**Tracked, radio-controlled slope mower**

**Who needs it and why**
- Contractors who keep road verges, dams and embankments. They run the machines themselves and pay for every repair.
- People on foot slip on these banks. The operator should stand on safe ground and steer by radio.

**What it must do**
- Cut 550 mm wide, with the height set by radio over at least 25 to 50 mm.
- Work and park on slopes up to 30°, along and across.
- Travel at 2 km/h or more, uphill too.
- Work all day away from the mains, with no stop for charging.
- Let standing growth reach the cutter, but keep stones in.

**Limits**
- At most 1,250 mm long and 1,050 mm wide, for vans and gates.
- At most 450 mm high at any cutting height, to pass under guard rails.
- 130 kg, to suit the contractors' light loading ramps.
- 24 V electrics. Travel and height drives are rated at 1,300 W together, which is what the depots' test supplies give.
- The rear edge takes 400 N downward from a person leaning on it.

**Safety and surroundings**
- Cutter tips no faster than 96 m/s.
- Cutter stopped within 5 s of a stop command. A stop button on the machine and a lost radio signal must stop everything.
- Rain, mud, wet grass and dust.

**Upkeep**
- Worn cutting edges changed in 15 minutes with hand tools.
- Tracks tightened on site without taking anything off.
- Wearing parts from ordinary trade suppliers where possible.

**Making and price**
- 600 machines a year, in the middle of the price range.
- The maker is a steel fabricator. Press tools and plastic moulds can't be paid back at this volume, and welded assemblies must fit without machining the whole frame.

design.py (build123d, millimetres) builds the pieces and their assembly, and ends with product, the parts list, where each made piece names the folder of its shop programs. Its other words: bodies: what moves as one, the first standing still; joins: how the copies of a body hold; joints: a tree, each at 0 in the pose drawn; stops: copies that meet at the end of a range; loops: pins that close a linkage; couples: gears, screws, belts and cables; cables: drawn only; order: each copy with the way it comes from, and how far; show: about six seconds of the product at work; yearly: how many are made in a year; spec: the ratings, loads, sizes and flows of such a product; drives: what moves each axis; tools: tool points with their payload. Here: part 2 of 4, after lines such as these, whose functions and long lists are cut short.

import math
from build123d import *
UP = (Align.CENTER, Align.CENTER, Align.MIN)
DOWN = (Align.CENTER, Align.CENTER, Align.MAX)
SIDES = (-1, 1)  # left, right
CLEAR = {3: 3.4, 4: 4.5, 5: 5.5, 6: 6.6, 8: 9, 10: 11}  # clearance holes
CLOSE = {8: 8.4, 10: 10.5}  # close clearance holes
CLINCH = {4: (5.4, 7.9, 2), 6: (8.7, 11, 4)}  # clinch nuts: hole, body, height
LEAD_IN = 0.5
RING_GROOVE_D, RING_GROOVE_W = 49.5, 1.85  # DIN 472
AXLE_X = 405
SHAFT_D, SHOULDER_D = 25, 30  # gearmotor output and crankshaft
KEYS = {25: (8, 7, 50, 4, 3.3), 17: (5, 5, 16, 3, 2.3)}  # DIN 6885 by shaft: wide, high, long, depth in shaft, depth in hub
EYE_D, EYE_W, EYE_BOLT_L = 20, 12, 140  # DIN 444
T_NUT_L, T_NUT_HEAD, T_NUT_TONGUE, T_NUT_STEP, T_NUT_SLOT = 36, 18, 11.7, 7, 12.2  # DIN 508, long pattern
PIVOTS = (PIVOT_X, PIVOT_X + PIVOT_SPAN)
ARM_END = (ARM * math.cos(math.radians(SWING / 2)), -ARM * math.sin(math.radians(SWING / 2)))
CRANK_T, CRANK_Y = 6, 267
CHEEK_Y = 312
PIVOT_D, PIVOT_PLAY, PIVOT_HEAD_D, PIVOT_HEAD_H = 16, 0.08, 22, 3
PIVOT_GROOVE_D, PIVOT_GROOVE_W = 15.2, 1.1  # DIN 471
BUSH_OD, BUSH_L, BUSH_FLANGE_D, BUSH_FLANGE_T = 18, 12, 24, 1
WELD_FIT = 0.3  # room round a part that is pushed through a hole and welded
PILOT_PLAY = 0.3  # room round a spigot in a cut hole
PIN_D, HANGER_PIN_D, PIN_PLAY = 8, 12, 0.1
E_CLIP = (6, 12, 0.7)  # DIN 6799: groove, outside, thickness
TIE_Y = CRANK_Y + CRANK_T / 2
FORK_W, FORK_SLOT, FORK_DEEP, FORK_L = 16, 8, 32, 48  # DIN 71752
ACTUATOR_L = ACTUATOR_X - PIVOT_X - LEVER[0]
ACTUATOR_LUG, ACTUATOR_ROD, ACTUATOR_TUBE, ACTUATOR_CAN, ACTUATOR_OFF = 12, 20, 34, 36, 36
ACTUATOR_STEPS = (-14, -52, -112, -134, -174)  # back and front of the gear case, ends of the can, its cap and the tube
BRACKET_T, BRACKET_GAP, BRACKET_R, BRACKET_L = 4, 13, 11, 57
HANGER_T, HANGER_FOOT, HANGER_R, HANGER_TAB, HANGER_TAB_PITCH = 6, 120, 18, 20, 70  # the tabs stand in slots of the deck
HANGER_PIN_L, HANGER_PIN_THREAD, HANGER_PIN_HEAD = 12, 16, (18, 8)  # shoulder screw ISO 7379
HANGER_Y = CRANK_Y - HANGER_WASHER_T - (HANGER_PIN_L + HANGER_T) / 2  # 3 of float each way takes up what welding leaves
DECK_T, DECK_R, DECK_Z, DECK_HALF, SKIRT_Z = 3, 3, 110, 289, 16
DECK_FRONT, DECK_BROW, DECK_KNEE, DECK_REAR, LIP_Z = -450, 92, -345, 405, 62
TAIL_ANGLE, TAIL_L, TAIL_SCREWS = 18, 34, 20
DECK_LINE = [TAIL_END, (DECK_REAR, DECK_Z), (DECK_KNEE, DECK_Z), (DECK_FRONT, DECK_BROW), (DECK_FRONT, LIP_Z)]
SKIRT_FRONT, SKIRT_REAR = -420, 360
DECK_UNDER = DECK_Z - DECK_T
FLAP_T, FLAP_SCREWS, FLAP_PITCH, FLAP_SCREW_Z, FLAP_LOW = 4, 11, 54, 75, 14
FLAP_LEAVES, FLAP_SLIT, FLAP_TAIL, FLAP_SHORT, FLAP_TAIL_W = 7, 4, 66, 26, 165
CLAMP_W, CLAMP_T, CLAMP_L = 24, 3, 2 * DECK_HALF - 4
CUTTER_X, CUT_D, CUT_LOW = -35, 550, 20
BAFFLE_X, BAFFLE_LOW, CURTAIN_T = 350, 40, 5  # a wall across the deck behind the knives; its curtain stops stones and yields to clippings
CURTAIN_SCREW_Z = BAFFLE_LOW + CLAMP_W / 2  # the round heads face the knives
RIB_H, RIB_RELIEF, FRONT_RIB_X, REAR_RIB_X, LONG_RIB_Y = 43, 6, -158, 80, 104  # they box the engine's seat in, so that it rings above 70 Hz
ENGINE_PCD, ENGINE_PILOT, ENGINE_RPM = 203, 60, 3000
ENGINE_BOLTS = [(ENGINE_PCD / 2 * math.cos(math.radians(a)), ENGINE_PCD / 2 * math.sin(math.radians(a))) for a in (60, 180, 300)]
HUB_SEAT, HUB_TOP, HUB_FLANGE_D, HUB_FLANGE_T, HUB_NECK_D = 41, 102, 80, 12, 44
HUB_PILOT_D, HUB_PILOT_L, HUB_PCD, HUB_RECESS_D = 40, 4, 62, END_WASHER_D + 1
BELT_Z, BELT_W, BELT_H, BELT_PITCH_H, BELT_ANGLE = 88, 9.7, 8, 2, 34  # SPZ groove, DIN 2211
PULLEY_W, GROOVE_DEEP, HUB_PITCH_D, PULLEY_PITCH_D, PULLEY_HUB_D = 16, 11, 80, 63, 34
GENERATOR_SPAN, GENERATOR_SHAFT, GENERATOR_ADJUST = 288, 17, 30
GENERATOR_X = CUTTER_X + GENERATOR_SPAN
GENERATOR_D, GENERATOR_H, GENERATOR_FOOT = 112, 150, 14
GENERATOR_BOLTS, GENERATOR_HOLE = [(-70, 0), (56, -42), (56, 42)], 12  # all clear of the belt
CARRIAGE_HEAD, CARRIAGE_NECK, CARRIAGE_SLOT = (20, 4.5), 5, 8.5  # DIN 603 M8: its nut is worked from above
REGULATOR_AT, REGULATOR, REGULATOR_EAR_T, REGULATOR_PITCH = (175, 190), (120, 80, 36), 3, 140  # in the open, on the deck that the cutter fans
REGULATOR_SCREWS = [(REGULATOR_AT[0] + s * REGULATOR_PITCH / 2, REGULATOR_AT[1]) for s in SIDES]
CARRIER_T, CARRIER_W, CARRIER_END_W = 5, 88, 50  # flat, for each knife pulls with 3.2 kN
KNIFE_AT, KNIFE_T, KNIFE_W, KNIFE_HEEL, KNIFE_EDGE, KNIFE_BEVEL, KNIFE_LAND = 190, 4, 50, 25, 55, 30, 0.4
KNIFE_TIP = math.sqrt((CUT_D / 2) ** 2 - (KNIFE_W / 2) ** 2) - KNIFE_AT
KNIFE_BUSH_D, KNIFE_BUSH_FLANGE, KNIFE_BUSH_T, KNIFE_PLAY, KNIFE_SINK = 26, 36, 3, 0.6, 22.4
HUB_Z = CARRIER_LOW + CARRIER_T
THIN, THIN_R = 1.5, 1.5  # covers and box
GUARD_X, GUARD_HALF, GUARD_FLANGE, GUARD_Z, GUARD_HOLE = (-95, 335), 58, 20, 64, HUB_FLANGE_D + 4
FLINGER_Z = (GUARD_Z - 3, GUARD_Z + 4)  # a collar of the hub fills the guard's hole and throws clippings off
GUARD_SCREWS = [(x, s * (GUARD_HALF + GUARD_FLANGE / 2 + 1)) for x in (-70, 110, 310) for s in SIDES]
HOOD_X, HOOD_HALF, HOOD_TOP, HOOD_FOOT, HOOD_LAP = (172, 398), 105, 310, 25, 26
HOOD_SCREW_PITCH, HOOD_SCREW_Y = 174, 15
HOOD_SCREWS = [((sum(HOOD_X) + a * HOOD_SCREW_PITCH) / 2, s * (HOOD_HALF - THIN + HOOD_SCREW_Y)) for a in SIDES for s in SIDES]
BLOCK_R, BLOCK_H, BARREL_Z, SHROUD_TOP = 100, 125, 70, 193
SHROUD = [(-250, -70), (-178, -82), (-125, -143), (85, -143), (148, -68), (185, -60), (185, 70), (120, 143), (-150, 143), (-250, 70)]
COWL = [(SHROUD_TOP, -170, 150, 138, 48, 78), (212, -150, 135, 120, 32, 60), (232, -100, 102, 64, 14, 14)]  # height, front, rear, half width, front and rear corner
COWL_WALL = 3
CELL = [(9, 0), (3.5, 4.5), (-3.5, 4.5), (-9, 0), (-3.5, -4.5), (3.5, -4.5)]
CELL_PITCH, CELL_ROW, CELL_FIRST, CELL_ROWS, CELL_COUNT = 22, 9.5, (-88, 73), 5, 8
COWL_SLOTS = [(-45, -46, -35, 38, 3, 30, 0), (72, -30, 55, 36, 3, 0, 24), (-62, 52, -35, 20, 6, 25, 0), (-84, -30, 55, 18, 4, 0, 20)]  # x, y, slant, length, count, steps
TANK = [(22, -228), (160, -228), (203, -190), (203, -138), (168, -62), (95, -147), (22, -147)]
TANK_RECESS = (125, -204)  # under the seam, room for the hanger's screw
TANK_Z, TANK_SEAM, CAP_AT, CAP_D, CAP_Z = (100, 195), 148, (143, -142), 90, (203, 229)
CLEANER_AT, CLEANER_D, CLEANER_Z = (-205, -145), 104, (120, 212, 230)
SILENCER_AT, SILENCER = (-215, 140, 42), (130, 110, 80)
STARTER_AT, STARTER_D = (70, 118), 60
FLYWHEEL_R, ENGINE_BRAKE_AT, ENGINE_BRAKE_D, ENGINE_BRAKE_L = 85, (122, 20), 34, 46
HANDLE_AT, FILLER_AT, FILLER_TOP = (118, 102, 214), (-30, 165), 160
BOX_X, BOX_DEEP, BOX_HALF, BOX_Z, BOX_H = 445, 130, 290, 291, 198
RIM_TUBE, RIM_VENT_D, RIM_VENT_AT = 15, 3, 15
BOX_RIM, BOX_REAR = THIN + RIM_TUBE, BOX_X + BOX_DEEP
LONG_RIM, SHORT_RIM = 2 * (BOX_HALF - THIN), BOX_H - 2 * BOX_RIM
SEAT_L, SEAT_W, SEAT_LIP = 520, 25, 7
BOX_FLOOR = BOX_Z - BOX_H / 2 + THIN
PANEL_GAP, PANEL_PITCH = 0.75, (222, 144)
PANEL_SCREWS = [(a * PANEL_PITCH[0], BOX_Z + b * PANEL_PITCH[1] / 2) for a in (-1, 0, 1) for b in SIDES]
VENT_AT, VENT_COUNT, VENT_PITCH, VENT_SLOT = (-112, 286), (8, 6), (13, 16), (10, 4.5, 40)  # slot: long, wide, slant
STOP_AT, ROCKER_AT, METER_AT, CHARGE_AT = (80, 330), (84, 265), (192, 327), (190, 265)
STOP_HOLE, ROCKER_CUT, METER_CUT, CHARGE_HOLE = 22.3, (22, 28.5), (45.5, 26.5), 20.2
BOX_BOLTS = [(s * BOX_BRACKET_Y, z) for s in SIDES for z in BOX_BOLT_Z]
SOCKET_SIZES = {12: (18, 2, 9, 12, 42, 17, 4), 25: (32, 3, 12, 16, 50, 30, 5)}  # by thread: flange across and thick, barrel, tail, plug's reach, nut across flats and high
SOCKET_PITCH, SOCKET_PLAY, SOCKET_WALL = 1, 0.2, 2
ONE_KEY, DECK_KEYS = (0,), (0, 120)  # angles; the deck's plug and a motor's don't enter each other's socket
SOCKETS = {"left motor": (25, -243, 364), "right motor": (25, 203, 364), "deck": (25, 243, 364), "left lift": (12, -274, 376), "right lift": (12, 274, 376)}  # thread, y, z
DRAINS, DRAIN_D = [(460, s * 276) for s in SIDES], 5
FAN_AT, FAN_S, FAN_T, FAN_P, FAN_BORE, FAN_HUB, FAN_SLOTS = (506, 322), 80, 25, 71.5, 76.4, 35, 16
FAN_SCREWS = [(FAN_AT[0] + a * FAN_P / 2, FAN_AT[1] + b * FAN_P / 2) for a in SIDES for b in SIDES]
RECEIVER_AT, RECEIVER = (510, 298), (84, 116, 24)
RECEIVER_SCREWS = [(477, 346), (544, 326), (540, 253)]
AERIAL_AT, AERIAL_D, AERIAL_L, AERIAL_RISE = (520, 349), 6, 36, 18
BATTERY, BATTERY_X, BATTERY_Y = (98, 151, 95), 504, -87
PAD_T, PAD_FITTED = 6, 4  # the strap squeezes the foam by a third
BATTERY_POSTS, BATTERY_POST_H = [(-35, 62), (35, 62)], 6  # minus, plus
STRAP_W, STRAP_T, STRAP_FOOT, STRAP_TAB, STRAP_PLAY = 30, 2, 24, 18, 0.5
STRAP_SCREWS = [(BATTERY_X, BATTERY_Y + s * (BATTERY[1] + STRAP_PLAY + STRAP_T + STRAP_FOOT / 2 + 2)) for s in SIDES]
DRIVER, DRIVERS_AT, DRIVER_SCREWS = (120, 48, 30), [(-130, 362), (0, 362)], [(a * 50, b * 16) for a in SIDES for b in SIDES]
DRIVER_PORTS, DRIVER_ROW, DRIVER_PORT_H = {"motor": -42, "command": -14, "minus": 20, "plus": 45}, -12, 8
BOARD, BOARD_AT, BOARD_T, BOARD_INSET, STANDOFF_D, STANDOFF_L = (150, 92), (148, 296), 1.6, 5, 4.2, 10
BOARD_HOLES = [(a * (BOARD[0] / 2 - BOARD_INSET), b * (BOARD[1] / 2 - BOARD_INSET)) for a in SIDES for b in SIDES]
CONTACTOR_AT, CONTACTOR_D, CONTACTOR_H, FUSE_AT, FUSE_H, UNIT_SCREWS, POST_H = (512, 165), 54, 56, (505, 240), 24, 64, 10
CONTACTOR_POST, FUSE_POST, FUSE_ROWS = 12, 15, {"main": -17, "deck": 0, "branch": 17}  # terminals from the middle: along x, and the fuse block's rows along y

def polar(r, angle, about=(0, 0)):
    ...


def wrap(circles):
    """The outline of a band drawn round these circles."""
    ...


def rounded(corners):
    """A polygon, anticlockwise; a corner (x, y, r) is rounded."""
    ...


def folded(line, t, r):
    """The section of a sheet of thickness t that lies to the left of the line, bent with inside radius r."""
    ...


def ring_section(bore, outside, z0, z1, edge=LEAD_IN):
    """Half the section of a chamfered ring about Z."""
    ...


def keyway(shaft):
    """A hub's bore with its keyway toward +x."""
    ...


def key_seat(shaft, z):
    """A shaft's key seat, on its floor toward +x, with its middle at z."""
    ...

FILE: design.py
def make_actuator_motor():
    with BuildPart() as motor:
        with BuildSketch(Plane.YZ.offset(ACTUATOR_STEPS[1])):
            with Locations((0, ACTUATOR_OFF)):
                Circle(ACTUATOR_CAN / 2)
        extrude(amount=ACTUATOR_STEPS[2] - ACTUATOR_STEPS[1])
        chamfer(motor.edges().filter_by(GeomType.CIRCLE), 1)
        with BuildSketch(Plane.YZ.offset(ACTUATOR_STEPS[1])):  # tie bolts
            with Locations((0, ACTUATOR_OFF)):
                with Locations(*[polar(ACTUATOR_CAN / 2 + 0.5, math.radians(a)) for a in (-20, 200)]):
                    Circle(2)
        extrude(amount=ACTUATOR_STEPS[2] - ACTUATOR_STEPS[1])
    return motor.part


def make_actuator_cap():
    with BuildPart() as cap:
        with BuildSketch(Plane.YZ.offset(ACTUATOR_STEPS[2])):
            with Locations((0, ACTUATOR_OFF)):
                Circle(ACTUATOR_CAN / 2)
        extrude(amount=ACTUATOR_STEPS[3] - ACTUATOR_STEPS[2])
        fillet(cap.edges().group_by(Axis.X)[0], 5)
    return cap.part


def make_actuator_rod():
    with BuildPart() as rod:
        with BuildSketch(Plane.YZ.offset(ACTUATOR_STEPS[1])):
            Circle(ACTUATOR_ROD / 2)
        extrude(amount=-ACTUATOR_L - 10 - ACTUATOR_STEPS[1])
        chamfer(rod.edges().group_by(Axis.X)[0], 2)
        with Locations((-ACTUATOR_L, 0, 0)):
            Cylinder(PIN_D / 2, 2 * ACTUATOR_ROD, rotation=(90, 0, 0), mode=Mode.SUBTRACT)
    return rod.part


# ---- Deck: drawn in the machine's frame
FLAP_HOLES = [(0, (k - (FLAP_SCREWS - 1) / 2) * FLAP_PITCH) for k in range(FLAP_SCREWS)]
ON_LIP = Plane((DECK_FRONT, 0, FLAP_SCREW_Z), x_dir=(0, 0, -1), z_dir=(-1, 0, 0)).location  # X runs down the flap, Z away from the deck
ON_TAIL = Pos(DECK_REAR, 0, DECK_Z) * Rot(0, TAIL_ANGLE, 0) * Pos(TAIL_SCREWS, 0, 0)
ON_BAFFLE = Plane((BAFFLE_X + DECK_T, 0, CURTAIN_SCREW_Z), x_dir=(0, 0, -1), z_dir=(1, 0, 0)).location


def make_deck_top():
    with BuildPart() as deck:
        extrude(Plane.XZ * folded(DECK_LINE, DECK_T, DECK_R), DECK_HALF, both=True)
        with BuildSketch(Plane.XY.offset(DECK_Z)):
            with Locations((CUTTER_X, 0)):
                Circle((ENGINE_PILOT + PILOT_PLAY) / 2)
                with Locations(*ENGINE_BOLTS):
                    Circle(CLEAR[8] / 2)
            with Locations((GENERATOR_X, 0)):
                SlotCenterToCenter(GENERATOR_ADJUST, 30)
                with Locations(*GENERATOR_BOLTS):
                    SlotCenterToCenter(GENERATOR_ADJUST + CARRIAGE_SLOT, CARRIAGE_SLOT)
            with Locations(*GUARD_SCREWS, *HOOD_SCREWS, *REGULATOR_SCREWS):
                Circle(CLINCH[6][0] / 2)
            with Locations(*[(x + ARM_END[0], s * (HANGER_Y + HANGER_T / 2)) for x in PIVOTS for s in SIDES]):
                with GridLocations(HANGER_TAB_PITCH, 0, 2, 1):
                    Rectangle(HANGER_TAB + WELD_FIT, HANGER_T + WELD_FIT)
        extrude(amount=-DECK_T, mode=Mode.SUBTRACT)
        with Locations(ON_LIP, ON_TAIL):
            with Locations(*FLAP_HOLES):
                Hole(CLEAR[6] / 2, DECK_T)
    return deck.part


def make_deck_side():
    tail, rear, knee, brow, lip = DECK_LINE
    with BuildPart() as side:
        extrude(rounded([(SKIRT_FRONT, SKIRT_Z, 20), (SKIRT_REAR, SKIRT_Z, 20), (tail[0], tail[1] - 8, 3), (*tail, 2), (*rear, 2 * DECK_R), (*knee, 2 * DECK_R), (*brow, 2 * DECK_R), (lip[0], lip[1] - 16, 10)]), DECK_T)
    return side.part


def make_baffle():
    """About its row of screws, with X downward."""
    with BuildPart() as baffle:
        with BuildSketch():
            with Locations((CLAMP_W / 2, 0)):
                Rectangle(DECK_UNDER - BAFFLE_LOW, 2 * DECK_HALF, align=(Align.MAX, Align.CENTER))
            with Locations(*FLAP_HOLES):
                Circle(CLEAR[6] / 2, mode=Mode.SUBTRACT)
        extrude(amount=DECK_T)
    return baffle.part


def rib(length):
    """Stands on the deck along X; the cut corners clear the welds that it meets."""
    with BuildPart() as plate:
        with BuildSketch() as outline:
            Rectangle(length, RIB_H, align=(Align.CENTER, Align.MIN))
            chamfer(outline.vertices().group_by(Axis.Y)[0], RIB_RELIEF)
        extrude(amount=DECK_T)
    return plate.part


def make_front_rib():
    return rib(2 * DECK_HALF)


def make_rear_rib():
    return rib(2 * HANGER_Y - WELD_FIT)


def make_long_rib():
    return rib(BAFFLE_X - FRONT_RIB_X - DECK_T)


def make_curtain():
    with BuildPart() as curtain:
        with BuildSketch():
            with Locations((-CLAMP_W / 2, 0)):
                RectangleRounded(CURTAIN_SCREW_Z - SKIRT_Z + CLAMP_W / 2, CLAMP_L, 2, align=(Align.MIN, Align.CENTER))
            with Locations(*FLAP_HOLES):
                Circle(CLEAR[6] / 2, mode=Mode.SUBTRACT)
        extrude(amount=CURTAIN_T)
    return curtain.part


def make_clamp_strip():
    with BuildPart() as strip:
        with BuildSketch():
            RectangleRounded(CLAMP_W, CLAMP_L, 2)
            with Locations(*FLAP_HOLES):
                Circle(CLEAR[6] / 2, mode=Mode.SUBTRACT)
        extrude(amount=CLAMP_T)
    return strip.part


def flap_outline(length):
    """A flap slit into leaves, about its row of screws."""
    leaf = 2 * DECK_HALF / FLAP_LEAVES
    with BuildSketch() as flap:
        with Locations((-CLAMP_W / 2, 0)):
            RectangleRounded(length + CLAMP_W / 2, 2 * DECK_HALF, 2, align=(Align.MIN, Align.CENTER))
        with Locations(*FLAP_HOLES):
            Circle(CLEAR[6] / 2, mode=Mode.SUBTRACT)
        with Locations((length, 0)):
            with GridLocations(0, leaf, 1, FLAP_LEAVES - 1):
                SlotOverall(2 * length - CLAMP_W - 4, FLAP_SLIT, mode=Mode.SUBTRACT)
    return flap.sketch


def make_front_flap():
    with BuildPart() as flap:
        extrude(flap_outline(FLAP_SCREW_Z - FLAP_LOW), FLAP_T)
    return flap.part


def make_rear_flap():
    with BuildPart() as flap:
        extrude(flap_outline(FLAP_TAIL), FLAP_T)
        with Locations((FLAP_SHORT, FLAP_TAIL_W - DECK_HALF, 0)):
            Box(FLAP_TAIL, 2 * DECK_HALF, FLAP_T, align=Align.MIN, mode=Mode.SUBTRACT)  # clippings leave beside the long leaves
    return flap.part


def make_belt_guard():
    rim, inner = GUARD_HALF + GUARD_FLANGE, GUARD_HALF - THIN - THIN_R - 3
    low = DECK_UNDER - THIN
    with BuildPart() as guard:
        extrude(Plane.YZ.offset(GUARD_X[0]) * folded([(-rim, low), (-GUARD_HALF, low), (-GUARD_HALF, GUARD_Z), (GUARD_HALF, GUARD_Z), (GUARD_HALF, low), (rim, low)], THIN, THIN_R), GUARD_X[1] - GUARD_X[0])
        front, rear = GUARD_X[0] - 2 * (THIN + THIN_R), GUARD_X[1] + 2 * (THIN + THIN_R)
        extrude(Plane.XZ * folded([(front, low), (front, GUARD_Z), (rear, GUARD_Z), (rear, low)], THIN, THIN_R), inner, both=True)
        with BuildSketch(Plane.XY.offset(GUARD_Z)):
            with Locations((CUTTER_X, 0)):
                Circle(GUARD_HOLE / 2)
            with Locations(*GUARD_SCREWS):
                Circle(CLEAR[6] / 2)
        extrude(amount=DECK_Z, mode=Mode.SUBTRACT)
    return guard.part


def make_generator_hood():
    wall, top = HOOD_HALF - THIN, HOOD_TOP - THIN
    with BuildPart() as hood:
        extrude(Plane.YZ.offset(HOOD_X[0]) * folded([(-wall, HOOD_TOP - HOOD_LAP), (-wall, top), (wall, top), (wall, HOOD_TOP - HOOD_LAP)], THIN, THIN_R), HOOD_X[1] - HOOD_X[0])
    return hood.part


def make_hood_leg():
    """Stands on its foot, which points to +y; it is spot welded inside the hood's flange."""
    high = HOOD_TOP - DECK_Z - 2 * (THIN + THIN_R)
    with BuildPart() as leg:
        extrude(Plane.YZ * folded([(-THIN, high), (-THIN, 0), (HOOD_FOOT, 0)], THIN, THIN_R), (HOOD_X[1] - HOOD_X[0]) / 2, both=True)
        with Locations((0, HOOD_SCREW_Y, THIN)):
            with GridLocations(HOOD_SCREW_PITCH, 0, 2, 1):
                Hole(CLEAR[6] / 2)
    return leg.part


# ---- Cutter and generator drive: about their axes, hub and pulley at their heights above the floor
def v_groove(pitch_d):
    """The outline of a pulley's rim, from below upward."""
    rim, top = pitch_d / 2 + BELT_PITCH_H, BELT_W / 2
    foot = top - GROOVE_DEEP * math.tan(math.radians(BELT_ANGLE / 2))
    return [(r, BELT_Z + z) for r, z in ((rim, -PULLEY_W / 2), (rim, -top), (rim - GROOVE_DEEP, -foot), (rim - GROOVE_DEEP, foot), (rim, top), (rim, PULLEY_W / 2))]


def make_cutter_hub():
    """The end bolt lies in a recess, above the cut."""
    foot, bore, neck = HUB_Z - HUB_PILOT_L, SHAFT_D / 2, HUB_NECK_D / 2
    with BuildPart() as hub:
        with BuildSketch(Plane.XZ):
            Polygon((bore, HUB_SEAT), (HUB_RECESS_D / 2, HUB_SEAT), (HUB_RECESS_D / 2, foot), (HUB_PILOT_D / 2 - LEAD_IN, foot), (HUB_PILOT_D / 2, foot + LEAD_IN), (HUB_PILOT_D / 2, HUB_Z), (HUB_FLANGE_D / 2, HUB_Z), (HUB_FLANGE_D / 2, HUB_Z + HUB_FLANGE_T), (neck, HUB_Z + HUB_FLANGE_T),
                    (neck, FLINGER_Z[0]), *[(HUB_FLANGE_D / 2, z) for z in FLINGER_Z], (neck, FLINGER_Z[1]), (neck, BELT_Z - PULLEY_W / 2), *v_groove(HUB_PITCH_D), (neck, BELT_Z + PULLEY_W / 2), (neck, HUB_TOP), (bore + LEAD_IN, HUB_TOP), (bore, HUB_TOP - LEAD_IN), align=None)
        revolve(axis=Axis.Z)
        extrude(keyway(SHAFT_D), HUB_TOP, mode=Mode.SUBTRACT)
        with Locations((0, 0, HUB_Z + HUB_FLANGE_T)):
            with PolarLocations(HUB_PCD / 2, 4, 45):
                Hole(8 / 2, HUB_FLANGE_T)  # M8
    return hub.part


def make_generator_pulley():
    bore = GENERATOR_SHAFT / 2
    with BuildPart() as pulley:
        with BuildSketch(Plane.XZ):
            Polygon((bore, BELT_Z - PULLEY_W / 2), *v_groove(PULLEY_PITCH_D), (PULLEY_HUB_D / 2, BELT_Z + PULLEY_W / 2), (PULLEY_HUB_D / 2, HUB_TOP), (bore + LEAD_IN, HUB_TOP), (bore, HUB_TOP - LEAD_IN), align=None)
        revolve(axis=Axis.Z)
        extrude(keyway(GENERATOR_SHAFT), HUB_TOP, mode=Mode.SUBTRACT)
    return pulley.part


def make_v_belt():
    def run(out):
        return wrap([(0, 0, HUB_PITCH_D / 2 + out), (GENERATOR_SPAN, 0, PULLEY_PITCH_D / 2 + out)])

    low = BELT_W / 2 - BELT_H * math.tan(math.radians(BELT_ANGLE / 2))
    with BuildPart() as belt:
        with BuildSketch(Plane.XZ):
            with Locations((-HUB_PITCH_D / 2 - BELT_PITCH_H, 0)):
                Polygon((0, -BELT_W / 2), (BELT_H, -low), (BELT_H, low), (0, BELT_W / 2), align=None)
        sweep(path=run(0).wire())
    return belt.part


def make_knife_carrier():
    with BuildPart() as carrier:
        with BuildSketch():
            for s in SIDES:
                add(wrap([(0, 0, CARRIER_W / 2), (s * KNIFE_AT, 0, CARRIER_END_W / 2)]))
            Circle((HUB_PILOT_D + PILOT_PLAY) / 2, mode=Mode.SUBTRACT)
            with PolarLocations(HUB_PCD / 2, 4, 45):
                Circle(CLOSE[8] / 2, mode=Mode.SUBTRACT)
            with PolarLocations(KNIFE_AT, 2):
                Circle(CLOSE[10] / 2, mode=Mode.SUBTRACT)
        extrude(amount=CARRIER_T)
    return carrier.part


def knife_outline():
    with BuildSketch() as knife:
        add(rounded([(-KNIFE_HEEL, -KNIFE_W / 2, 20), (KNIFE_TIP, -KNIFE_W / 2), (KNIFE_TIP, KNIFE_W / 2), (-KNIFE_HEEL, KNIFE_W / 2, 20)]))
        Circle((KNIFE_BUSH_D + KNIFE_PLAY) / 2, mode=Mode.SUBTRACT)
    return knife.sketch


def make_knife():
    """Its leading edge, at -y, is ground from above."""
    with BuildPart() as knife:
        extrude(knife_outline(), KNIFE_T)
        with BuildSketch(Plane.YZ.offset(KNIFE_TIP - KNIFE_EDGE)):
            with Locations((-KNIFE_W / 2, KNIFE_LAND)):
                Polygon((0, 0), (KNIFE_T / math.tan(math.radians(KNIFE_BEVEL)), KNIFE_T), (0, KNIFE_T), align=None)
        extrude(amount=KNIFE_EDGE, mode=Mode.SUBTRACT)
    return knife.part


def make_knife_bush():
    with BuildPart() as bush:
        Cylinder(KNIFE_BUSH_FLANGE / 2, KNIFE_BUSH_T, align=DOWN)
        Cylinder(KNIFE_BUSH_D / 2, KNIFE_T + KNIFE_PLAY, align=UP)
        ends = bush.edges().filter_by(GeomType.CIRCLE).group_by(Axis.Z)
        chamfer(ends[0] + ends[-1], LEAD_IN)
        with Locations(Pos(0, 0, -KNIFE_BUSH_T) * Rot(180, 0, 0)):
            CounterSinkHole(CLOSE[10] / 2, KNIFE_SINK / 2, counter_sink_angle=90)  # ISO 10642 M10
    return bush.part


# ---- Engine: its foot at the origin, the cylinder toward -x
def make_engine_block():
    with BuildPart() as block:
        revolve(Plane.XZ * rounded([(0, -DECK_T), (ENGINE_PILOT / 2, -DECK_T), (ENGINE_PILOT / 2, 0), (55, 0), (62, 8), (BLOCK_R, 8, 8), (BLOCK_R, BLOCK_H, 12), (0, BLOCK_H)]), Axis.Z)
        with BuildSketch():  # feet
            for at in ENGINE_BOLTS:
                add(wrap([(0, 0, 24), (*at, 13)]))
        extrude(amount=22)
        with BuildSketch(Plane.YZ.offset(-80)):
            with Locations((0, BARREL_Z)):
                Circle(42)
        extrude(amount=-160)
        with BuildSketch(*[Plane.YZ.offset(x) for x in range(-118, -230, -12)]):  # cooling fins
            with Locations((0, BARREL_Z)):
                RectangleRounded(116, 100, 16)
        extrude(amount=-3)
        for x, length, size in ((-234, 30, (112, 100, 12)), (-264, 24, (84, 80, 18))):  # head and valve cover
            with BuildSketch(Plane.YZ.offset(x)):
                with Locations((0, BARREL_Z)):
                    RectangleRounded(*size)
            extrude(amount=-length)
        with Locations((-248, 0, BARREL_Z + 12)):
            Cylinder(14, 2 * (SILENCER_AT[1] - SILENCER[1] / 2), rotation=(90, 0, 0))  # exhaust and inlet
        with Locations((CLEANER_AT[0] - 20, CLEANER_AT[1] + 30, CLEANER_Z[0])):
            Box(84, 64, 56, align=DOWN)  # carburettor
        with Locations((*FILLER_AT, 30)):
            Cylinder(9, FILLER_TOP - 30, align=UP)
            Box(18, 80, 18, align=(Align.CENTER, Align.MAX, Align.MIN))
        with Locations((0, 0, 24)):
            Cylinder(BLOCK_R - 20, BLOCK_H - 44, align=UP, mode=Mode.SUBTRACT)  # crank room
        Hole(SHOULDER_D / 2 + 0.03)
        with Locations(*ENGINE_BOLTS):
            Cylinder(8 / 2, 20, align=UP, mode=Mode.SUBTRACT)  # M8
    return block.part


def make_engine_shaft():
    end, shoulder = HUB_SEAT + 1 - DECK_Z, HUB_TOP - DECK_Z
    journal, seat = SHOULDER_D / 2, SHAFT_D / 2 - 0.01
    with BuildPart() as shaft:
        with BuildSketch(Plane.XZ):  # with crank webs and flywheel
            Polygon((0, end), (seat - 1, end), (seat, end + 1), (seat, shoulder), (journal, shoulder), (journal, 24.2), (55, 24.2), (55, 50), (journal, 50), (journal, 80), (55, 80), (55, BLOCK_H - 20.2), (journal, BLOCK_H - 20.2), (journal, 134), (FLYWHEEL_R, 134), (FLYWHEEL_R, 164), (28, 164), (28, 186), (0, 186), align=None)
        revolve(axis=Axis.Z)
        with Locations((0, 0, 164)):
            with PolarLocations(66, 12):
                Box(34, 3, 20, align=UP)  # fan
        extrude(key_seat(SHAFT_D, (end + shoulder) / 2), 10, mode=Mode.SUBTRACT)
        with Locations((0, 0, end)):
            Cylinder(10 / 2, 26, align=UP, mode=Mode.SUBTRACT)  # M10
    return shaft.part


def make_engine_shroud():
    with BuildPart() as shroud:
        extrude(Plane.XY.offset(BLOCK_H) * rounded([(*c, 22) for c in SHROUD]), SHROUD_TOP - BLOCK_H)
        fillet(shroud.edges().group_by(Axis.Z)[-1], 8)
        with BuildSketch(Plane.XY.offset(SHROUD_TOP - 1)):  # the raised nose
            with Locations((-206, 2)):
                RectangleRounded(62, 126, 14)
        extrude(amount=13, taper=25)
        with Locations((-206, 2, SHROUD_TOP + 12)):
            with GridLocations(0, 20, 1, 5):
                Box(30, 6, 4, mode=Mode.SUBTRACT)
        with Locations((166, 5, SHROUD_TOP)):
            with GridLocations(0, 18, 1, 6):
                Box(16, 4, 5)  # ribs behind the cowl
        with Locations((0, 0, BLOCK_H + COWL_WALL)):
            Cylinder(BLOCK_R + 8, SHROUD_TOP - BLOCK_H, align=UP, mode=Mode.SUBTRACT)  # fan room
        with Locations((*ENGINE_BRAKE_AT, BLOCK_H + COWL_WALL)):
            Cylinder(26, 40, align=UP, mode=Mode.SUBTRACT)  # room for the brake's lever
            Hole(4, COWL_WALL)
        Hole(SHOULDER_D / 2 + 3)
    return shroud.part


def cowl_section(z, front, rear, half, front_corner, rear_corner):
    right = [(rear, half - rear_corner), (rear - rear_corner, half), (front + front_corner, half), (front, half - front_corner)]
    return Plane.XY.offset(z) * rounded([*right, *[(x, -y) for x, y in right[::-1]]])


def make_engine_cowl():
    """The perforated cover over fan and recoil starter."""
    w = COWL_WALL
    with BuildPart() as cowl:
        loft([cowl_section(*row) for row in COWL], ruled=True)
        loft([cowl_section(z - w, f + w, r - w, half - w, *corners) for z, f, r, half, *corners in COWL], ruled=True, mode=Mode.SUBTRACT)
        with BuildSketch(Plane.XY.offset(COWL[1][0] - 2 * w)):
            for row in range(CELL_ROWS):
                first = CELL_FIRST[0] - row // 2 * CELL_PITCH / 2 * (row == CELL_ROWS - 1) + row % 2 * CELL_PITCH / 2
                with Locations(*[(first + k * CELL_PITCH, s * (CELL_FIRST[1] + row * CELL_ROW)) for k in range(CELL_COUNT) for s in SIDES]):
                    Polygon(*CELL, align=None)
            for x, y, slant, length, count, step_x, step_y in COWL_SLOTS:
                with Locations(*[(x + k * step_x, y + k * step_y) for k in range(count)]):
                    Rectangle(length, 8, rotation=slant)
            with Locations((119, 0), (-125, 0)):  # louvres in the end slopes
                with GridLocations(10, 32, 3, 3):
                    Rectangle(5, 27)
        extrude(amount=40, mode=Mode.SUBTRACT)
    return cowl.part

def make_engine_tank():
    low, high = TANK_Z
    plan = rounded([(*c, 24) for c in TANK])
    with BuildPart() as tank:
        extrude(Plane.XY.offset(low) * plan, high - low)
        fillet(tank.edges().group_by(Axis.Z)[-1] + tank.edges().group_by(Axis.Z)[0], 20)
        with Locations((62, -215, high + 52), (112, -228, high + 46)):
            Sphere(62, mode=Mode.SUBTRACT)  # scoops in the shoulder
        with BuildSketch(Plane.XY.offset(TANK_SEAM - 2)):
            with Locations(TANK_RECESS):
                RectangleRounded(100, 60, 12, align=(Align.MIN, Align.MAX))
        extrude(amount=low - TANK_SEAM, mode=Mode.SUBTRACT)
        extrude(Plane.XY.offset(TANK_SEAM) * offset(plan, 2, mode=Mode.PRIVATE), 3)
        with Locations((58, SHROUD[2][1], high - 28)):
            Box(40, 10, 16, align=(Align.CENTER, Align.MAX, Align.CENTER))  # lug on the shroud
        with Locations((*CAP_AT, high - 4)):
            Cylinder(28, CAP_Z[0] - high + 4, align=UP)
    return tank.part


def make_fuel_cap():
    low, high = CAP_Z
    with BuildPart() as cap:
        revolve(Plane.XZ * rounded([(0, low), (CAP_D / 2, low, 2), (CAP_D / 2, high - 5, 7), (16, high, 40), (0, high)]), Axis.Z)
        revolve(ring_section(18, 22, high - 1, high + 1, 0.3), Axis.Z, mode=Mode.SUBTRACT)
        with Locations((0, 0, low)):
            with PolarLocations(CAP_D / 2 + 1.5, 24):
                Cylinder(3, 12, align=UP, mode=Mode.SUBTRACT)  # grip flutes
    return cap.part


def make_air_cleaner():
    low, seam, _ = CLEANER_Z
    with BuildPart() as cleaner:
        revolve(Plane.XZ * rounded([(0, low), (CLEANER_D / 2 - 8, low, 6), (CLEANER_D / 2 - 2, seam - 8), (CLEANER_D / 2, seam - 8), (CLEANER_D / 2, seam), (0, seam)]), Axis.Z)
    return cleaner.part


def make_air_cleaner_lid():
    _, seam, top = CLEANER_Z
    with BuildPart() as lid:
        revolve(Plane.XZ * rounded([(0, seam), (CLEANER_D / 2, seam), (CLEANER_D / 2, top - 8, 4), (CLEANER_D / 2 - 12, top - 3), (0, top - 3)]), Axis.Z)
        with BuildSketch(Plane.XY.offset(top - 4)):
            RegularPolygon(32, 8)
        extrude(amount=4, taper=35)
        with Locations((0, 0, top - 9)):
            with PolarLocations(CLEANER_D / 2 - 4, 6):
                Box(14, 24, 10, align=UP, mode=Mode.SUBTRACT)  # finger recesses
        with Locations((0, 0, top)):
            with PolarLocations(17, 3, 30):
                Box(7, 10, 5, mode=Mode.SUBTRACT)
    return lid.part


def make_silencer():
    with BuildPart() as silencer:
        Box(*SILENCER, align=UP)
        fillet(silencer.edges(), 12)
        with Locations((0, 0, SILENCER[2])):
            with GridLocations(18, 18, 6, 5):
                Hole(4, 3)  # heat shield
        with Locations((-SILENCER[0] / 2, 15, 30)):
            Cylinder(11, 20, rotation=(0, 90, 0))
            Cylinder(9, 20, rotation=(0, 90, 0), mode=Mode.SUBTRACT)
    return silencer.part


def make_starter():
    with BuildPart() as starter:
        with Locations((0, 0, BLOCK_H)):
            Cylinder(STARTER_D / 2, 90, align=DOWN)
        fillet(starter.edges().group_by(Axis.Z)[0], 6)
        with Locations((STARTER_D / 2 + 8, 20, 70)):
            Box(34, 30, 40)  # solenoid
    return starter.part


def make_engine_brake():
    """A spring lays the pad on the flywheel and earths the ignition; the solenoid holds both off, as drawn."""
    with BuildPart() as brake:
        with Locations((*ENGINE_BRAKE_AT, BLOCK_H)):
            Cylinder(ENGINE_BRAKE_D / 2, ENGINE_BRAKE_L, align=DOWN)
            Cylinder(4, 35, align=UP)
        extrude(Plane.XY.offset(BLOCK_H + 13) * wrap([(*ENGINE_BRAKE_AT, 6), (*polar(FLYWHEEL_R + 7, math.radians(20)), 6)]), 22)
    return brake.part


def make_recoil_handle():
    with BuildPart() as handle:
        Cylinder(9, 70, rotation=(90, 45, 0))
        fillet(handle.edges().filter_by(GeomType.CIRCLE), 7)
        Cylinder(6, HANDLE_AT[2] - SHROUD_TOP, align=DOWN)
    return handle.part


def make_oil_cap():
    with BuildPart() as cap:
        Cylinder(17, 8, align=UP)
        Box(32, 6, 16, align=UP)
        fillet(cap.edges().group_by(Axis.Z)[-1], 2)
    return cap.part


def make_generator_case():
    with BuildPart() as case:
        with BuildSketch():
            for at in GENERATOR_BOLTS:
                add(wrap([(0, 0, GENERATOR_D / 2 - 12), (*at, 14)]))
        extrude(amount=GENERATOR_FOOT)
        Cylinder(GENERATOR_D / 2, GENERATOR_H, align=UP)
        fillet(case.edges().group_by(Axis.Z)[-1], 8)
        with Locations((0, 0, 40)):
            with PolarLocations(GENERATOR_D / 2, 18):
                Box(8, 7, 90, align=UP, mode=Mode.SUBTRACT)  # cooling ribs
        with Locations((25, 0, GENERATOR_H)):
            Box(30, 40, 18, align=UP)  # terminal box
        with Locations((0, 0, 24)):
            Cylinder(36, 100, align=UP, mode=Mode.SUBTRACT)
        Cylinder(10.03, GENERATOR_H - 10, align=UP, mode=Mode.SUBTRACT)
        with Locations(*GENERATOR_BOLTS):
            Hole(GENERATOR_HOLE / 2)
    return case.part


def make_generator_rotor():
    end, shoulder, seat = BELT_Z - PULLEY_W / 2 + 1 - DECK_Z, HUB_TOP - DECK_Z, GENERATOR_SHAFT / 2 - 0.01
    with BuildPart() as rotor:
        with BuildSketch(Plane.XZ):
            Polygon((0, end), (seat - LEAD_IN, end), (seat, end + LEAD_IN), (seat, shoulder), (10, shoulder), (10, 24.2), (35, 24.2), (35, 123.8), (10, 123.8), (10, GENERATOR_H - 11), (0, GENERATOR_H - 11), align=None)
        revolve(axis=Axis.Z)
        extrude(key_seat(GENERATOR_SHAFT, (end + shoulder) / 2), 10, mode=Mode.SUBTRACT)
        with Locations((0, 0, end)):
            Cylinder(8 / 2, 22, align=UP, mode=Mode.SUBTRACT)  # M8
    return rotor.part


# ---- Electrical box: the shell is drawn in the machine's frame, the ends in its side view
WALL_SCREWS = [(y + a, z + b) for y, z in DRIVERS_AT for a, b in DRIVER_SCREWS]
STANDOFFS = [(BOARD_AT[0] + a, BOARD_AT[1] + b) for a, b in BOARD_HOLES]
FLOOR_SCREWS = [(x + s * UNIT_SCREWS / 2, y) for x, y in (CONTACTOR_AT, FUSE_AT) for s in SIDES]


def make_box_shell():
    low, high = BOX_Z - BOX_H / 2, BOX_Z + BOX_H / 2
    with BuildPart() as shell:
        extrude(Plane.XZ * folded([(BOX_REAR, high), (BOX_X, high), (BOX_X, low), (BOX_REAR, low)], THIN, THIN_R), BOX_HALF - THIN, both=True)
        with BuildSketch(Plane.YZ.offset(BOX_X)):
            for holes, d in ((BOX_BOLTS, CLINCH[6][0]), (WALL_SCREWS, CLEAR[4]), (STANDOFFS, STANDOFF_D)):
                with Locations(*holes):
                    Circle(d / 2)
            for d, y, z in SOCKETS.values():
                with Locations((y, z)):
                    Circle((d + SOCKET_PLAY) / 2)
        extrude(amount=THIN, mode=Mode.SUBTRACT)
        with BuildSketch(Plane.XY.offset(BOX_FLOOR)):
            for holes, d in ((STRAP_SCREWS, CLEAR[6]), (FLOOR_SCREWS, CLEAR[4]), (DRAINS, DRAIN_D)):
                with Locations(*holes):
                    Circle(d / 2)
        extrude(amount=-THIN, mode=Mode.SUBTRACT)
    return shell.part


def box_end_outline():
    low, high = BOX_Z - BOX_H / 2, BOX_Z + BOX_H / 2
    return rounded([(BOX_X, low, THIN + THIN_R), (BOX_REAR, low, 1), (BOX_REAR, high, 1), (BOX_X, high, THIN + THIN_R)])


def make_left_box_end():
    with BuildPart() as end:
        with BuildSketch():
            add(box_end_outline())
            with Locations(*RECEIVER_SCREWS):
                Circle(CLEAR[5] / 2, mode=Mode.SUBTRACT)
            with Locations(AERIAL_AT):
                Circle(CLEAR[AERIAL_D] / 2, mode=Mode.SUBTRACT)
        extrude(amount=THIN)
    return end.part


def make_right_box_end():
    with BuildPart() as end:
        with BuildSketch():
            add(box_end_outline())
            with Locations(*FAN_SCREWS):
                Circle(CLEAR[4] / 2, mode=Mode.SUBTRACT)
            with Locations(FAN_AT):
                with PolarLocations((FAN_BORE + FAN_HUB) / 4 - 1, FAN_SLOTS):
                    SlotOverall((FAN_BORE - FAN_HUB) / 2 + 2, 4, mode=Mode.SUBTRACT)
        extrude(amount=THIN)
    return end.part


def rim_tube(length):
    """Square tube along Z, vented on the hidden side, toward -x."""
    with BuildPart() as tube:
        with BuildSketch():
            RectangleRounded(RIM_TUBE, RIM_TUBE, THIN)
            Rectangle(RIM_TUBE - 2 * THIN, RIM_TUBE - 2 * THIN, mode=Mode.SUBTRACT)
        extrude(amount=length / 2, both=True)
        with Locations((-RIM_TUBE / 2, 0, length / 2 - RIM_VENT_AT)):
            Cylinder(RIM_VENT_D / 2, 3 * THIN, rotation=(0, 90, 0), mode=Mode.SUBTRACT)
    return tube.part


def make_long_rim():
    return rim_tube(LONG_RIM)


def make_short_rim():
    return rim_tube(SHORT_RIM)


def make_panel_seat():
    """About its row of nuts, with Y toward the box's wall."""
    with BuildPart() as seat:
        with BuildSketch():
            with Locations((0, -SEAT_LIP)):
                RectangleRounded(SEAT_L, SEAT_W, 2, align=(Align.CENTER, Align.MIN))
            with GridLocations(PANEL_PITCH[0], 0, 3, 1):
                Circle(CLINCH[4][0] / 2, mode=Mode.SUBTRACT)
        extrude(amount=THIN)
    return seat.part


def make_rear_panel():
    """X is the machine's y and Y its z; the outer face is at z = 0."""
    with BuildPart() as panel:
        with BuildSketch():
            with Locations((0, BOX_Z)):
                RectangleRounded(2 * (BOX_HALF - BOX_RIM - PANEL_GAP), BOX_H - 2 * (BOX_RIM + PANEL_GAP), 2)
            with Locations(VENT_AT):
                with GridLocations(*VENT_PITCH, *VENT_COUNT):
                    SlotOverall(*VENT_SLOT, mode=Mode.SUBTRACT)
            for holes, d in ((PANEL_SCREWS, CLEAR[4]), ([STOP_AT], STOP_HOLE), ([CHARGE_AT], CHARGE_HOLE)):
                with Locations(*holes):
                    Circle(d / 2, mode=Mode.SUBTRACT)
            for at, size in ((ROCKER_AT, ROCKER_CUT), (METER_AT, METER_CUT)):
                with Locations(at):
                    Rectangle(*size, mode=Mode.SUBTRACT)
        extrude(amount=-THIN)
    return panel.part


def make_battery_pad():
    with BuildPart() as pad:
        with BuildSketch():
            RectangleRounded(BATTERY[0], 2 * BATTERY[1], 4)
        extrude(amount=PAD_T)
    return pad.part


def make_battery_strap():
    leg, top = BATTERY[1] + STRAP_PLAY, PAD_FITTED + BATTERY[2]
    end = leg + STRAP_T + STRAP_FOOT
    with BuildPart() as strap:
        extrude(Plane.YZ * folded([(-end, 0), (-leg, 0), (-leg, top), (leg, top), (leg, 0), (end, 0)], STRAP_T, STRAP_T), STRAP_W / 2, both=True)
        side = BATTERY[0] / 2 + STRAP_PLAY
        for s in SIDES:  # a tab each side of each battery
            extrude(Plane.XZ.offset(s * BATTERY[1] / 2) * folded([(-side, top - STRAP_TAB), (-side, top), (side, top), (side, top - STRAP_TAB)], STRAP_T, STRAP_T), STRAP_W / 2, both=True)
        with Locations(*[(0, y - BATTERY_Y, STRAP_T) for _, y in STRAP_SCREWS]):
            Hole(CLINCH[6][0] / 2, STRAP_T)
    return strap.part


def make_control_board():
    with BuildPart() as board:
        with BuildSketch():
            Rectangle(*BOARD)
            with Locations(*BOARD_HOLES):
                Circle(3.2 / 2, mode=Mode.SUBTRACT)
        extrude(amount=BOARD_T)
    return board.part


# ---- Bought electrics
def make_battery():
    with BuildPart() as battery:
        Box(*BATTERY, align=UP)
        fillet(battery.edges(), 3)
        with Locations(*[(x, y, BATTERY[2]) for x, y in BATTERY_POSTS]):
            Box(12, 12, BATTERY_POST_H, align=UP)
    return battery.part


def make_motor_driver():
    with BuildPart() as driver:
        Box(*DRIVER, align=UP)
        fillet(driver.edges().filter_by(Axis.Z), 4)
        with Locations((0, 0, DRIVER[2])):
            with Locations((0, 12)):
                with GridLocations(0, 6, 1, 3):
                    Box(DRIVER[0] - 10, 3, 12, mode=Mode.SUBTRACT)  # fins
            with Locations((DRIVER_PORTS["minus"], DRIVER_ROW), (DRIVER_PORTS["plus"], DRIVER_ROW)):
                Cylinder(8, DRIVER_PORT_H, align=UP)  # supply posts
            with Locations((DRIVER_PORTS["motor"], DRIVER_ROW), (DRIVER_PORTS["command"], DRIVER_ROW)):
                Box(22, 16, DRIVER_PORT_H, align=UP)  # keyed sockets: motor with Hall sensors and brake; command
        with Locations(*DRIVER_SCREWS):
            Cylinder(4 / 2, 9, align=UP, mode=Mode.SUBTRACT)  # M4
    return driver.part


def make_regulator():
    with BuildPart() as regulator:
        Box(*REGULATOR, align=UP)
        fillet(regulator.edges().filter_by(Axis.Z), 5)
        with Locations((0, 0, REGULATOR[2])):
            with GridLocations(0, 9, 1, 8):
                Box(REGULATOR[0], 6, 28, mode=Mode.SUBTRACT)  # fins
        with BuildSketch():
            SlotCenterToCenter(REGULATOR_PITCH, 22)
            with GridLocations(REGULATOR_PITCH, 0, 2, 1):
                Circle(CLEAR[6] / 2, mode=Mode.SUBTRACT)
        extrude(amount=REGULATOR_EAR_T)
    return regulator.part


def unit_foot():
    with BuildSketch() as foot:
        RectangleRounded(UNIT_SCREWS + 14, 36, 5)
        with Locations((-UNIT_SCREWS / 2, 0), (UNIT_SCREWS / 2, 0)):
            Circle(4 / 2, mode=Mode.SUBTRACT)  # M4
    return foot.sketch


def make_contactor():
    with BuildPart() as contactor:
        extrude(unit_foot(), 9)
        Cylinder(CONTACTOR_D / 2, CONTACTOR_H, align=UP)
        with Locations(*[(s * CONTACTOR_POST, 0, CONTACTOR_H) for s in SIDES]):
            Cylinder(4, POST_H, align=UP)
    return contactor.part


def make_fuse():
    with BuildPart() as fuse:
        extrude(unit_foot(), 9)
        Box(48, 52, FUSE_H, align=UP)
        with Locations(*[(s * FUSE_POST, y, FUSE_H) for s in SIDES for y in FUSE_ROWS.values()]):
            Cylinder(4, POST_H, align=UP)
        with Locations(*[(s * 4, FUSE_ROWS["branch"], FUSE_H) for s in SIDES]):
            Box(4, 11, 8, align=UP)  # blade fuses
    return fuse.part


RECEIVER_HOLES = [(RECEIVER_AT[0] - x, z - RECEIVER_AT[1]) for x, z in RECEIVER_SCREWS]


def make_receiver():
    wide, high = RECEIVER[0] / 2, RECEIVER[1] / 2
    with BuildPart() as receiver:
        extrude(rounded([(-wide, -high, 5), (wide, -high, 5), (wide, high, 5), (wide - 22, high, 5), (wide - 32, high - 22, 5), (-wide, high - 22, 5)]), RECEIVER[2])
        with Locations(*RECEIVER_HOLES):
            Cylinder(5 / 2, 11, align=UP, mode=Mode.SUBTRACT)  # M5
    return receiver.part


def make_aerial():
    """A right-angle stub on a bulkhead socket; the stub points to -x."""
    with BuildPart() as aerial:
        Cylinder(6, 13, align=UP)
        fillet(aerial.edges().group_by(Axis.Z)[-1], 3)
        Cylinder(AERIAL_D / 2, 10, align=DOWN)
        with BuildSketch(Plane.YZ):
            with Locations((0, 7)):
                Circle(3)
        extrude(amount=-AERIAL_L)
        fillet(aerial.edges().group_by(Axis.X)[0], 2)
    return aerial.part


def make_fan_frame():
    with BuildPart() as frame:
        with BuildSketch(Plane.XY, Plane.XY.offset(FAN_T - 4)):
            RectangleRounded(FAN_S, FAN_S, 3.5)
        extrude(amount=4)
        Cylinder(FAN_S / 2 - 0.2, FAN_T, align=UP)
        Hole(FAN_BORE / 2)
        Cylinder(FAN_HUB / 2, 3, align=UP)
        with PolarLocations(0, 2):
            Box(FAN_BORE + 1, 4, 3, align=UP)
            Box(4, FAN_BORE + 1, 3, align=UP)
        with GridLocations(FAN_P, FAN_P, 2, 2):
            Cylinder(4.2, FAN_T, align=UP)
            Hole(4.3 / 2)
    return frame.part


def make_fan_rotor():
    with BuildPart() as rotor:
        with Locations((0, 0, 14)):
            Cylinder(FAN_HUB / 2, 21.2)
            with PolarLocations(26.2, 7):
                Box(20, 20, 1.2, rotation=(50, 0, 0))
    return rotor.part


def make_stop_body():
    with BuildPart() as body:
        Cylinder(29.5 / 2, 11, align=UP)
        fillet(body.edges().group_by(Axis.Z)[-1], 1.2)
        Cylinder(22 / 2, 13, align=DOWN)
        with Locations((0, 0, 11)):
            Hole(9.1, 6)
    return body.part


def make_stop_head():
    with BuildPart() as head:
        revolve(Plane.XZ * rounded([(0, 9), (9, 9), (9, 15), (15, 15, 1.5), (15, 28, 4), (0, 28)]), Axis.Z)
    return head.part


def make_stop_nut():
    with BuildPart() as nut:
        revolve(ring_section(22, 29, -THIN - 6, -THIN), Axis.Z)
    return nut.part


def make_stop_contacts():
    with BuildPart() as contacts:
        with Locations((0, 0, -13)):
            Box(29.5, 29.5, 6, align=DOWN)
        with Locations((-5, 0, -19), (5, 0, -19)):
            Box(9.7, 38, 28, align=DOWN)
    return contacts.part


def snap_in_case(rim, cut, deep):
    """A panel fitting with a rim in front and two snap wedges behind the panel."""
    with BuildPart() as case:
        with BuildSketch():
            RectangleRounded(*rim, 1.5)
        extrude(amount=2.2)
        Box(cut[0] - 0.3, cut[1] - 0.3, deep, align=DOWN)
        with BuildSketch(Plane.YZ):
            end = cut[1] / 2 - 0.2
            Polygon((end, -THIN), (end, -11), (end + 0.75, -THIN - 0.4), align=None)
            mirror(about=Plane.YZ)
        extrude(amount=5, both=True)
    return case.part


def make_rocker_case():
    with BuildPart() as case:
        add(snap_in_case((25, 31), ROCKER_CUT, 17))
        with Locations((0, 0, -13)):
            Box(19.1, 26, 16, align=UP, mode=Mode.SUBTRACT)
        with Locations((0, 0, -17)):
            with GridLocations(11, 10, 2, 2):
                Box(6.3, 0.8, 9, align=DOWN)
    return case.part


def make_rocker():
    with BuildPart() as rocker:
        extrude(Plane.YZ * rounded([(-8, -8), (8, -8), (12, -3), (12, 3), (0, 3.5), (-10, 7.5, 1), (-12, 2), (-12, -3)]), 9.5, both=True)
    return rocker.part


def make_voltmeter():
    with BuildPart() as meter:
        add(snap_in_case((50, 29), METER_CUT, 20))
        with Locations((0, 0, 2.2)):
            Box(40, 16, 1.2, mode=Mode.SUBTRACT)
            with Locations((-20, 11), (20, 11)):
                Hole(1.5, 1)  # lamp and button
        with Locations((0, 16, 0)):
            Box(8, 4, 2.2, align=UP)  # pull tab
    return meter.part


def make_charging_socket():
    """Its square bezel lies on the panel."""
    with BuildPart() as shell:
        with BuildSketch():
            RectangleRounded(26, 26, 5)
        extrude(amount=4)
        fillet(shell.edges().group_by(Axis.Z)[-1], 1)
        Cylinder(20 / 2, 12, align=DOWN)
        Hole(8.5)
    return shell.part


def make_charging_insert():
    with BuildPart() as insert:
        with Locations((0, 0, 3)):
            Cylinder(8.5, 15, align=DOWN)
            with PolarLocations(5.5, 3, 30):
                Cylinder(1.25, 17, align=DOWN)
                Hole(1.25, 9)  # sunk contacts
    return insert.part


def make_panel_nut(d, flats, high):
    with BuildPart() as nut:
        with BuildSketch():
            RegularPolygon(flats / 2, 6, major_radius=False)
            Circle(d / 2, mode=Mode.SUBTRACT)
        extrude(amount=high)
    return nut.part


def socket_bore(d, keys, play=0):
    """The opening of a bulkhead socket, with one wide key or two narrow ones."""
    r = d / 2 - SOCKET_WALL - play
    with BuildSketch() as bore:
        Circle(r)
        with Locations(*[Rot(0, 0, a) * Pos(0, r) for a in keys]):
            Rectangle(d / 8 / len(keys) + 2 * play, d / 6, mode=Mode.SUBTRACT)
    return bore.sketch


def make_socket(d, keys=ONE_KEY):
    """On the wall's outer face; without its contacts"""
    flange, thick, barrel, tail, *_ = SOCKET_SIZES[d]
    with BuildPart() as socket:
        Cylinder(d / 2, tail, align=DOWN)
        Cylinder(d / 2, thick + barrel, align=UP)
        chamfer(socket.edges().group_by(Axis.Z)[-1], LEAD_IN)
        Cylinder(flange / 2, thick, align=UP)
        extrude(Plane.XY.offset(thick) * socket_bore(d, keys), barrel, mode=Mode.SUBTRACT)
    return socket.part


def make_plug(d, keys=ONE_KEY):
    """Coupling ring, shell and cord grip as one, where it sits on its socket"""
    ring, thick, barrel, _, reach, *_ = SOCKET_SIZES[d]
    seat = thick + barrel
    with BuildPart() as plug:
        revolve(Plane.XZ * rounded([(d / 2, thick + 1), (ring / 2, thick + 1), (ring / 2, seat + 6, 1.5), (d / 2, seat + 6), (d / 2, reach - 10), (0.4 * d, reach), (0, reach), (0, seat), (d / 2, seat)]), Axis.Z)
        with PolarLocations(ring / 2 + 0.6, 12):
            Cylinder(1.4, seat + 6, align=UP, mode=Mode.SUBTRACT)  # grip flutes
        extrude(Plane.XY.offset(thick + 1) * socket_bore(d, keys, SOCKET_PLAY), barrel)
    return plug.part


# ---- Standard parts
FLANGE_HEADS = {6: (10, 6.6, 14.2, 1.1), 8: (13, 8.1, 18, 1.2), 10: (15, 9.2, 22.3, 1.5), 12: (16, 11.5, 26.6, 1.8)}  # DIN 6921: across flats, high, flange, its edge
NUTS = {4: (7, 3.2, 5), 6: (10, 5.2, 7), 8: (13, 6.8, 9.2), 10: (16, 8.4, 11.4)}  # across flats, high, high with nylon insert
PAN_HEADS = {3: (5.6, 2.4), 4: (8, 3.1), 5: (9.5, 3.7)}  # ISO 7045
BUTTON_HEADS = {6: (10.5, 3.3, 4), 8: (14, 4.4, 5)}  # ISO 7380: across, high, key


def shank(d, length):
    return Plane.XZ * rounded([(0, -length), (0.38 * d, -length), (d / 2, 0.12 * d - length), (d / 2, 0), (0, 0)])


def make_flange_bolt(d, length):
    flats, high, flange, edge = FLANGE_HEADS[d]
    with BuildPart() as bolt:
        with BuildSketch():
            RegularPolygon(flats / 2, 6, major_radius=False)
        extrude(amount=high)
        Cone(0.475 * flats + 1.732 * high, 0.475 * flats, high, align=UP, mode=Mode.INTERSECT)
        revolve(Plane.XZ * rounded([(0, 0), (flange / 2, 0), (flange / 2, edge), (flats / 2 - 0.2, edge + 0.22 * (flange - flats)), (0, edge + 0.22 * (flange - flats))]), Axis.Z)
        revolve(shank(d, length), Axis.Z)
    return bolt.part


def make_pan_screw(d, length):
    head, high = PAN_HEADS[d]
    with BuildPart() as screw:
        Cylinder(head / 2, high, align=UP)
        fillet(screw.edges().group_by(Axis.Z)[-1], 0.55 * high)
        with Locations((0, 0, high)):
            with PolarLocations(0, 2, angular_range=180):
                Box(head / 2, d / 5, high, mode=Mode.SUBTRACT)
        revolve(shank(d, length), Axis.Z)
    return screw.part


def make_button_screw(d, length):
    """ISO 7380."""
    head, high, key = BUTTON_HEADS[d]
    with BuildPart() as screw:
        revolve(Plane.XZ * rounded([(0, 0), (head / 2, 0), (head / 2, 0.2 * d, 1), (0.4 * d, high), (0, high)]), Axis.Z)
        with BuildSketch(Plane.XY.offset(high)):
            RegularPolygon(key / 2, 6, major_radius=False)
        extrude(amount=-0.35 * d, mode=Mode.SUBTRACT)
        revolve(shank(d, length), Axis.Z)
    return screw.part


def make_knife_screw():
    """ISO 10642 M10 x 30."""
    with BuildPart() as screw:
        revolve(shank(10, 30), Axis.Z)
        Cone(5, 11.2, 6.2, align=DOWN)
        with BuildSketch():
            RegularPolygon(3, 6, major_radius=False)
        extrude(amount=-3.6, mode=Mode.SUBTRACT)
    return screw.part


def make_shoulder_screw():
    """The shoulder's end lies at z = 0."""
    head, high = HANGER_PIN_HEAD
    with BuildPart() as screw:
        Cylinder(HANGER_PIN_D / 2, HANGER_PIN_L, align=UP)
        with Locations((0, 0, HANGER_PIN_L)):
            Cylinder(head / 2, high, align=UP)
        chamfer(screw.edges().group_by(Axis.Z)[-1], 2 * LEAD_IN)
        with BuildSketch(Plane.XY.offset(HANGER_PIN_L + high)):
            RegularPolygon(3, 6, major_radius=False)
        extrude(amount=-5, mode=Mode.SUBTRACT)
        revolve(shank(10, HANGER_PIN_THREAD), Axis.Z)
    return screw.part


def make_carriage_bolt():
    """DIN 603 M8 x 30."""
    head, high = CARRIAGE_HEAD
    with BuildPart() as bolt:
        revolve(Plane.XZ * rounded([(0, 0), (head / 2, 0), (head / 2, 1), (head / 4, high, 10), (0, high)]), Axis.Z)
        revolve(shank(8, 30), Axis.Z)
        Box(8, 8, CARRIAGE_NECK, align=DOWN)
    return bolt.part


def make_t_nut():
    """The head bears at z = 0, the tongue points to -z."""
    with BuildPart() as nut:
        Box(T_NUT_L, T_NUT_HEAD, T_NUT_STEP, align=UP)
        Box(T_NUT_L, T_NUT_TONGUE, T_NUT_STEP, align=DOWN)
        chamfer(nut.edges().group_by(Axis.Z)[0], LEAD_IN)
        Hole(10 / 2)  # M10
    return nut.part


def make_flange_nut():
    """DIN 6923 M8."""
    flats, _, flange, edge = FLANGE_HEADS[8]
    with BuildPart() as nut:
        with BuildSketch():
            RegularPolygon(flats / 2, 6, major_radius=False)
        extrude(amount=8)
        revolve(Plane.XZ * rounded([(0, 0), (flange / 2, 0), (flange / 2, edge), (flats / 2 - 0.2, 2 * edge), (0, 2 * edge)]), Axis.Z)
        Hole(8 / 2)
    return nut.part


def make_nut(d, nylon=False, thin=False):
    flats, high, whole = NUTS[d]
    high = d / 2 if thin else high
    with BuildPart() as nut:
        with BuildSketch():
            RegularPolygon(flats / 2, 6, major_radius=False)
        extrude(amount=high)
        revolve(Plane.XZ * rounded([(0, 0), (flats / 2, 0), (0.6 * flats, 0.08 * flats), (0.6 * flats, high - 0.08 * flats), (flats / 2, high), (0, high)]), Axis.Z, mode=Mode.INTERSECT)
        if nylon:
            with Locations((0, 0, high)):
                Cone(0.47 * flats, 0.4 * flats, whole - high, align=UP)
        Hole(d / 2)
    return nut.part


def make_ring(bore, outside, thick):
    """A washer, bearing ring or standoff."""
    with BuildPart() as ring:
        Cylinder(outside / 2, thick, align=UP)
        Hole(bore / 2)
    return ring.part


def make_clinch_nut(d):
    hole, body, high = CLINCH[d]
    with BuildPart() as nut:
        Cylinder(body / 2, high, align=UP)
        Cylinder(hole / 2, 0.9, align=DOWN)
        Hole(d / 2)
    return nut.part


def make_bore_circlip():
    with BuildPart() as ring:
        with BuildSketch():
            Circle(RING_GROOVE_D / 2)
            with Locations((0, -0.9)):
                Circle(RING_GROOVE_D / 2 - 3.5, mode=Mode.SUBTRACT)
            with Locations((-6.2, -20.2), (6.2, -20.2)):
                Circle(2.9)
                Circle(1.25, mode=Mode.SUBTRACT)
            Rectangle(7.3, RING_GROOVE_D, align=(Align.CENTER, Align.MAX), mode=Mode.SUBTRACT)
        extrude(amount=1.75)
    return ring.part


def make_shaft_circlip():
    with BuildPart() as ring:
        with BuildSketch():
            with Locations((0, 0.4)):
                Circle(PIVOT_GROOVE_D / 2 + 1.8)
            with Locations((-3.4, -9), (3.4, -9)):
                Circle(1.9)
                Circle(0.85, mode=Mode.SUBTRACT)
            Circle(PIVOT_GROOVE_D / 2, mode=Mode.SUBTRACT)
            Rectangle(3.3, PIVOT_D, align=(Align.CENTER, Align.MAX), mode=Mode.SUBTRACT)
        extrude(amount=1)
    return ring.part


def make_e_clip():
    groove, outside, thick = E_CLIP
    with BuildPart() as clip:
        with BuildSketch():
            Circle(outside / 2)
            Circle(groove / 2, mode=Mode.SUBTRACT)
            Rectangle(outside, 0.85 * groove, align=(Align.MIN, Align.CENTER), mode=Mode.SUBTRACT)
        extrude(amount=thick)
    return clip.part


def make_clevis_pin(grip):
    groove, _, thick = E_CLIP
    with BuildPart() as pin:
        Cylinder(PIN_D / 2 + 3, 3, align=UP)
        Cylinder((PIN_D - PIN_PLAY) / 2, grip + 3.5, align=DOWN)
        ends = pin.edges().filter_by(GeomType.CIRCLE).group_by(Axis.Z)
        chamfer(ends[0] + ends[-1], 0.8)
        with BuildSketch(Plane.XZ):
            with Locations((groove / 2, -grip)):
                Rectangle(PIN_D, thick + 0.05, align=(Align.MIN, Align.MAX))
        revolve(axis=Axis.Z, mode=Mode.SUBTRACT)
    return pin.part


def make_pivot_bush():
    with BuildPart() as bush:
        Cylinder(BUSH_OD / 2, BUSH_L - BUSH_FLANGE_T, align=DOWN)
        chamfer(bush.edges().group_by(Axis.Z)[0], LEAD_IN)
        Cylinder(BUSH_FLANGE_D / 2, BUSH_FLANGE_T, align=UP)
        Hole(PIVOT_D / 2)
    return bush.part


def make_key(shaft):
    """Lies in its seat on a shaft about Z."""
    with BuildPart() as key:
        extrude(key_seat(shaft, 0), KEYS[shaft][1])
    return key.part


def make_eye_bolt():
    """The eye lies along Y, the shank points to -Z."""
    with BuildPart() as bolt:
        revolve(shank(10, EYE_BOLT_L), Axis.Z)
        Cylinder(EYE_D / 2, EYE_W, rotation=(90, 0, 0))
        Cylinder(10.2 / 2, EYE_W, rotation=(90, 0, 0), mode=Mode.SUBTRACT)
    return bolt.part


# ---- Places
def facing(way, x, y, z):
    """Z along the given way, level; Y upward."""
    return Plane((x, y, z), x_dir=(-way[1], way[0], 0), z_dir=(*way, 0)).location


def outward(s, x, y, z):
    """On side s, y from the middle, with Z outboard."""
    return facing((0, s), x, s * y, z)


def inward(s, x, y, z):
    return facing((0, -s), x, s * y, z)


def upright(s, x, y, z, thick):
    """A plate drawn in the side view, on side s, between y and y + thick from the middle."""
    return facing((0, -1), x, s * y + thick * (s > 0), z)


def rearward(x, y, z):
    return facing((1, 0), x, y, z)


def forward(x, y, z):
    return facing((-1, 0), x, y, z)


def below(x, y, z):
    return Pos(x, y, z) * Rot(180, 0, 0)


AXLES = [(s, x) for s in SIDES for x in (-AXLE_X, 0, AXLE_X)]
IDLERS = [(s, x) for s, x in AXLES if x]
ROLLER_ENDS = [(s, 0, e) for s in SIDES for e in SIDES]  # e: toward -y or +y
CRANKS = [(s, x) for x in PIVOTS for s in SIDES]
ROD_GRIP, FORK_GRIP = CHEEK_Y + CRANK_T - TIE_Y + FORK_W / 2 + 0.5, FORK_W + 0.5
BRACKET_GRIP = BRACKET_GAP + 2 * BRACKET_T + 0.5
OPEN_DOWN = Rot(0, 0, -90)  # E-clips are pushed on from above
ENGINE = Pos(CUTTER_X, 0, DECK_Z)
CUTTER = Pos(CUTTER_X, 0, 0)
GENERATOR = Pos(GENERATOR_X, 0, 0)
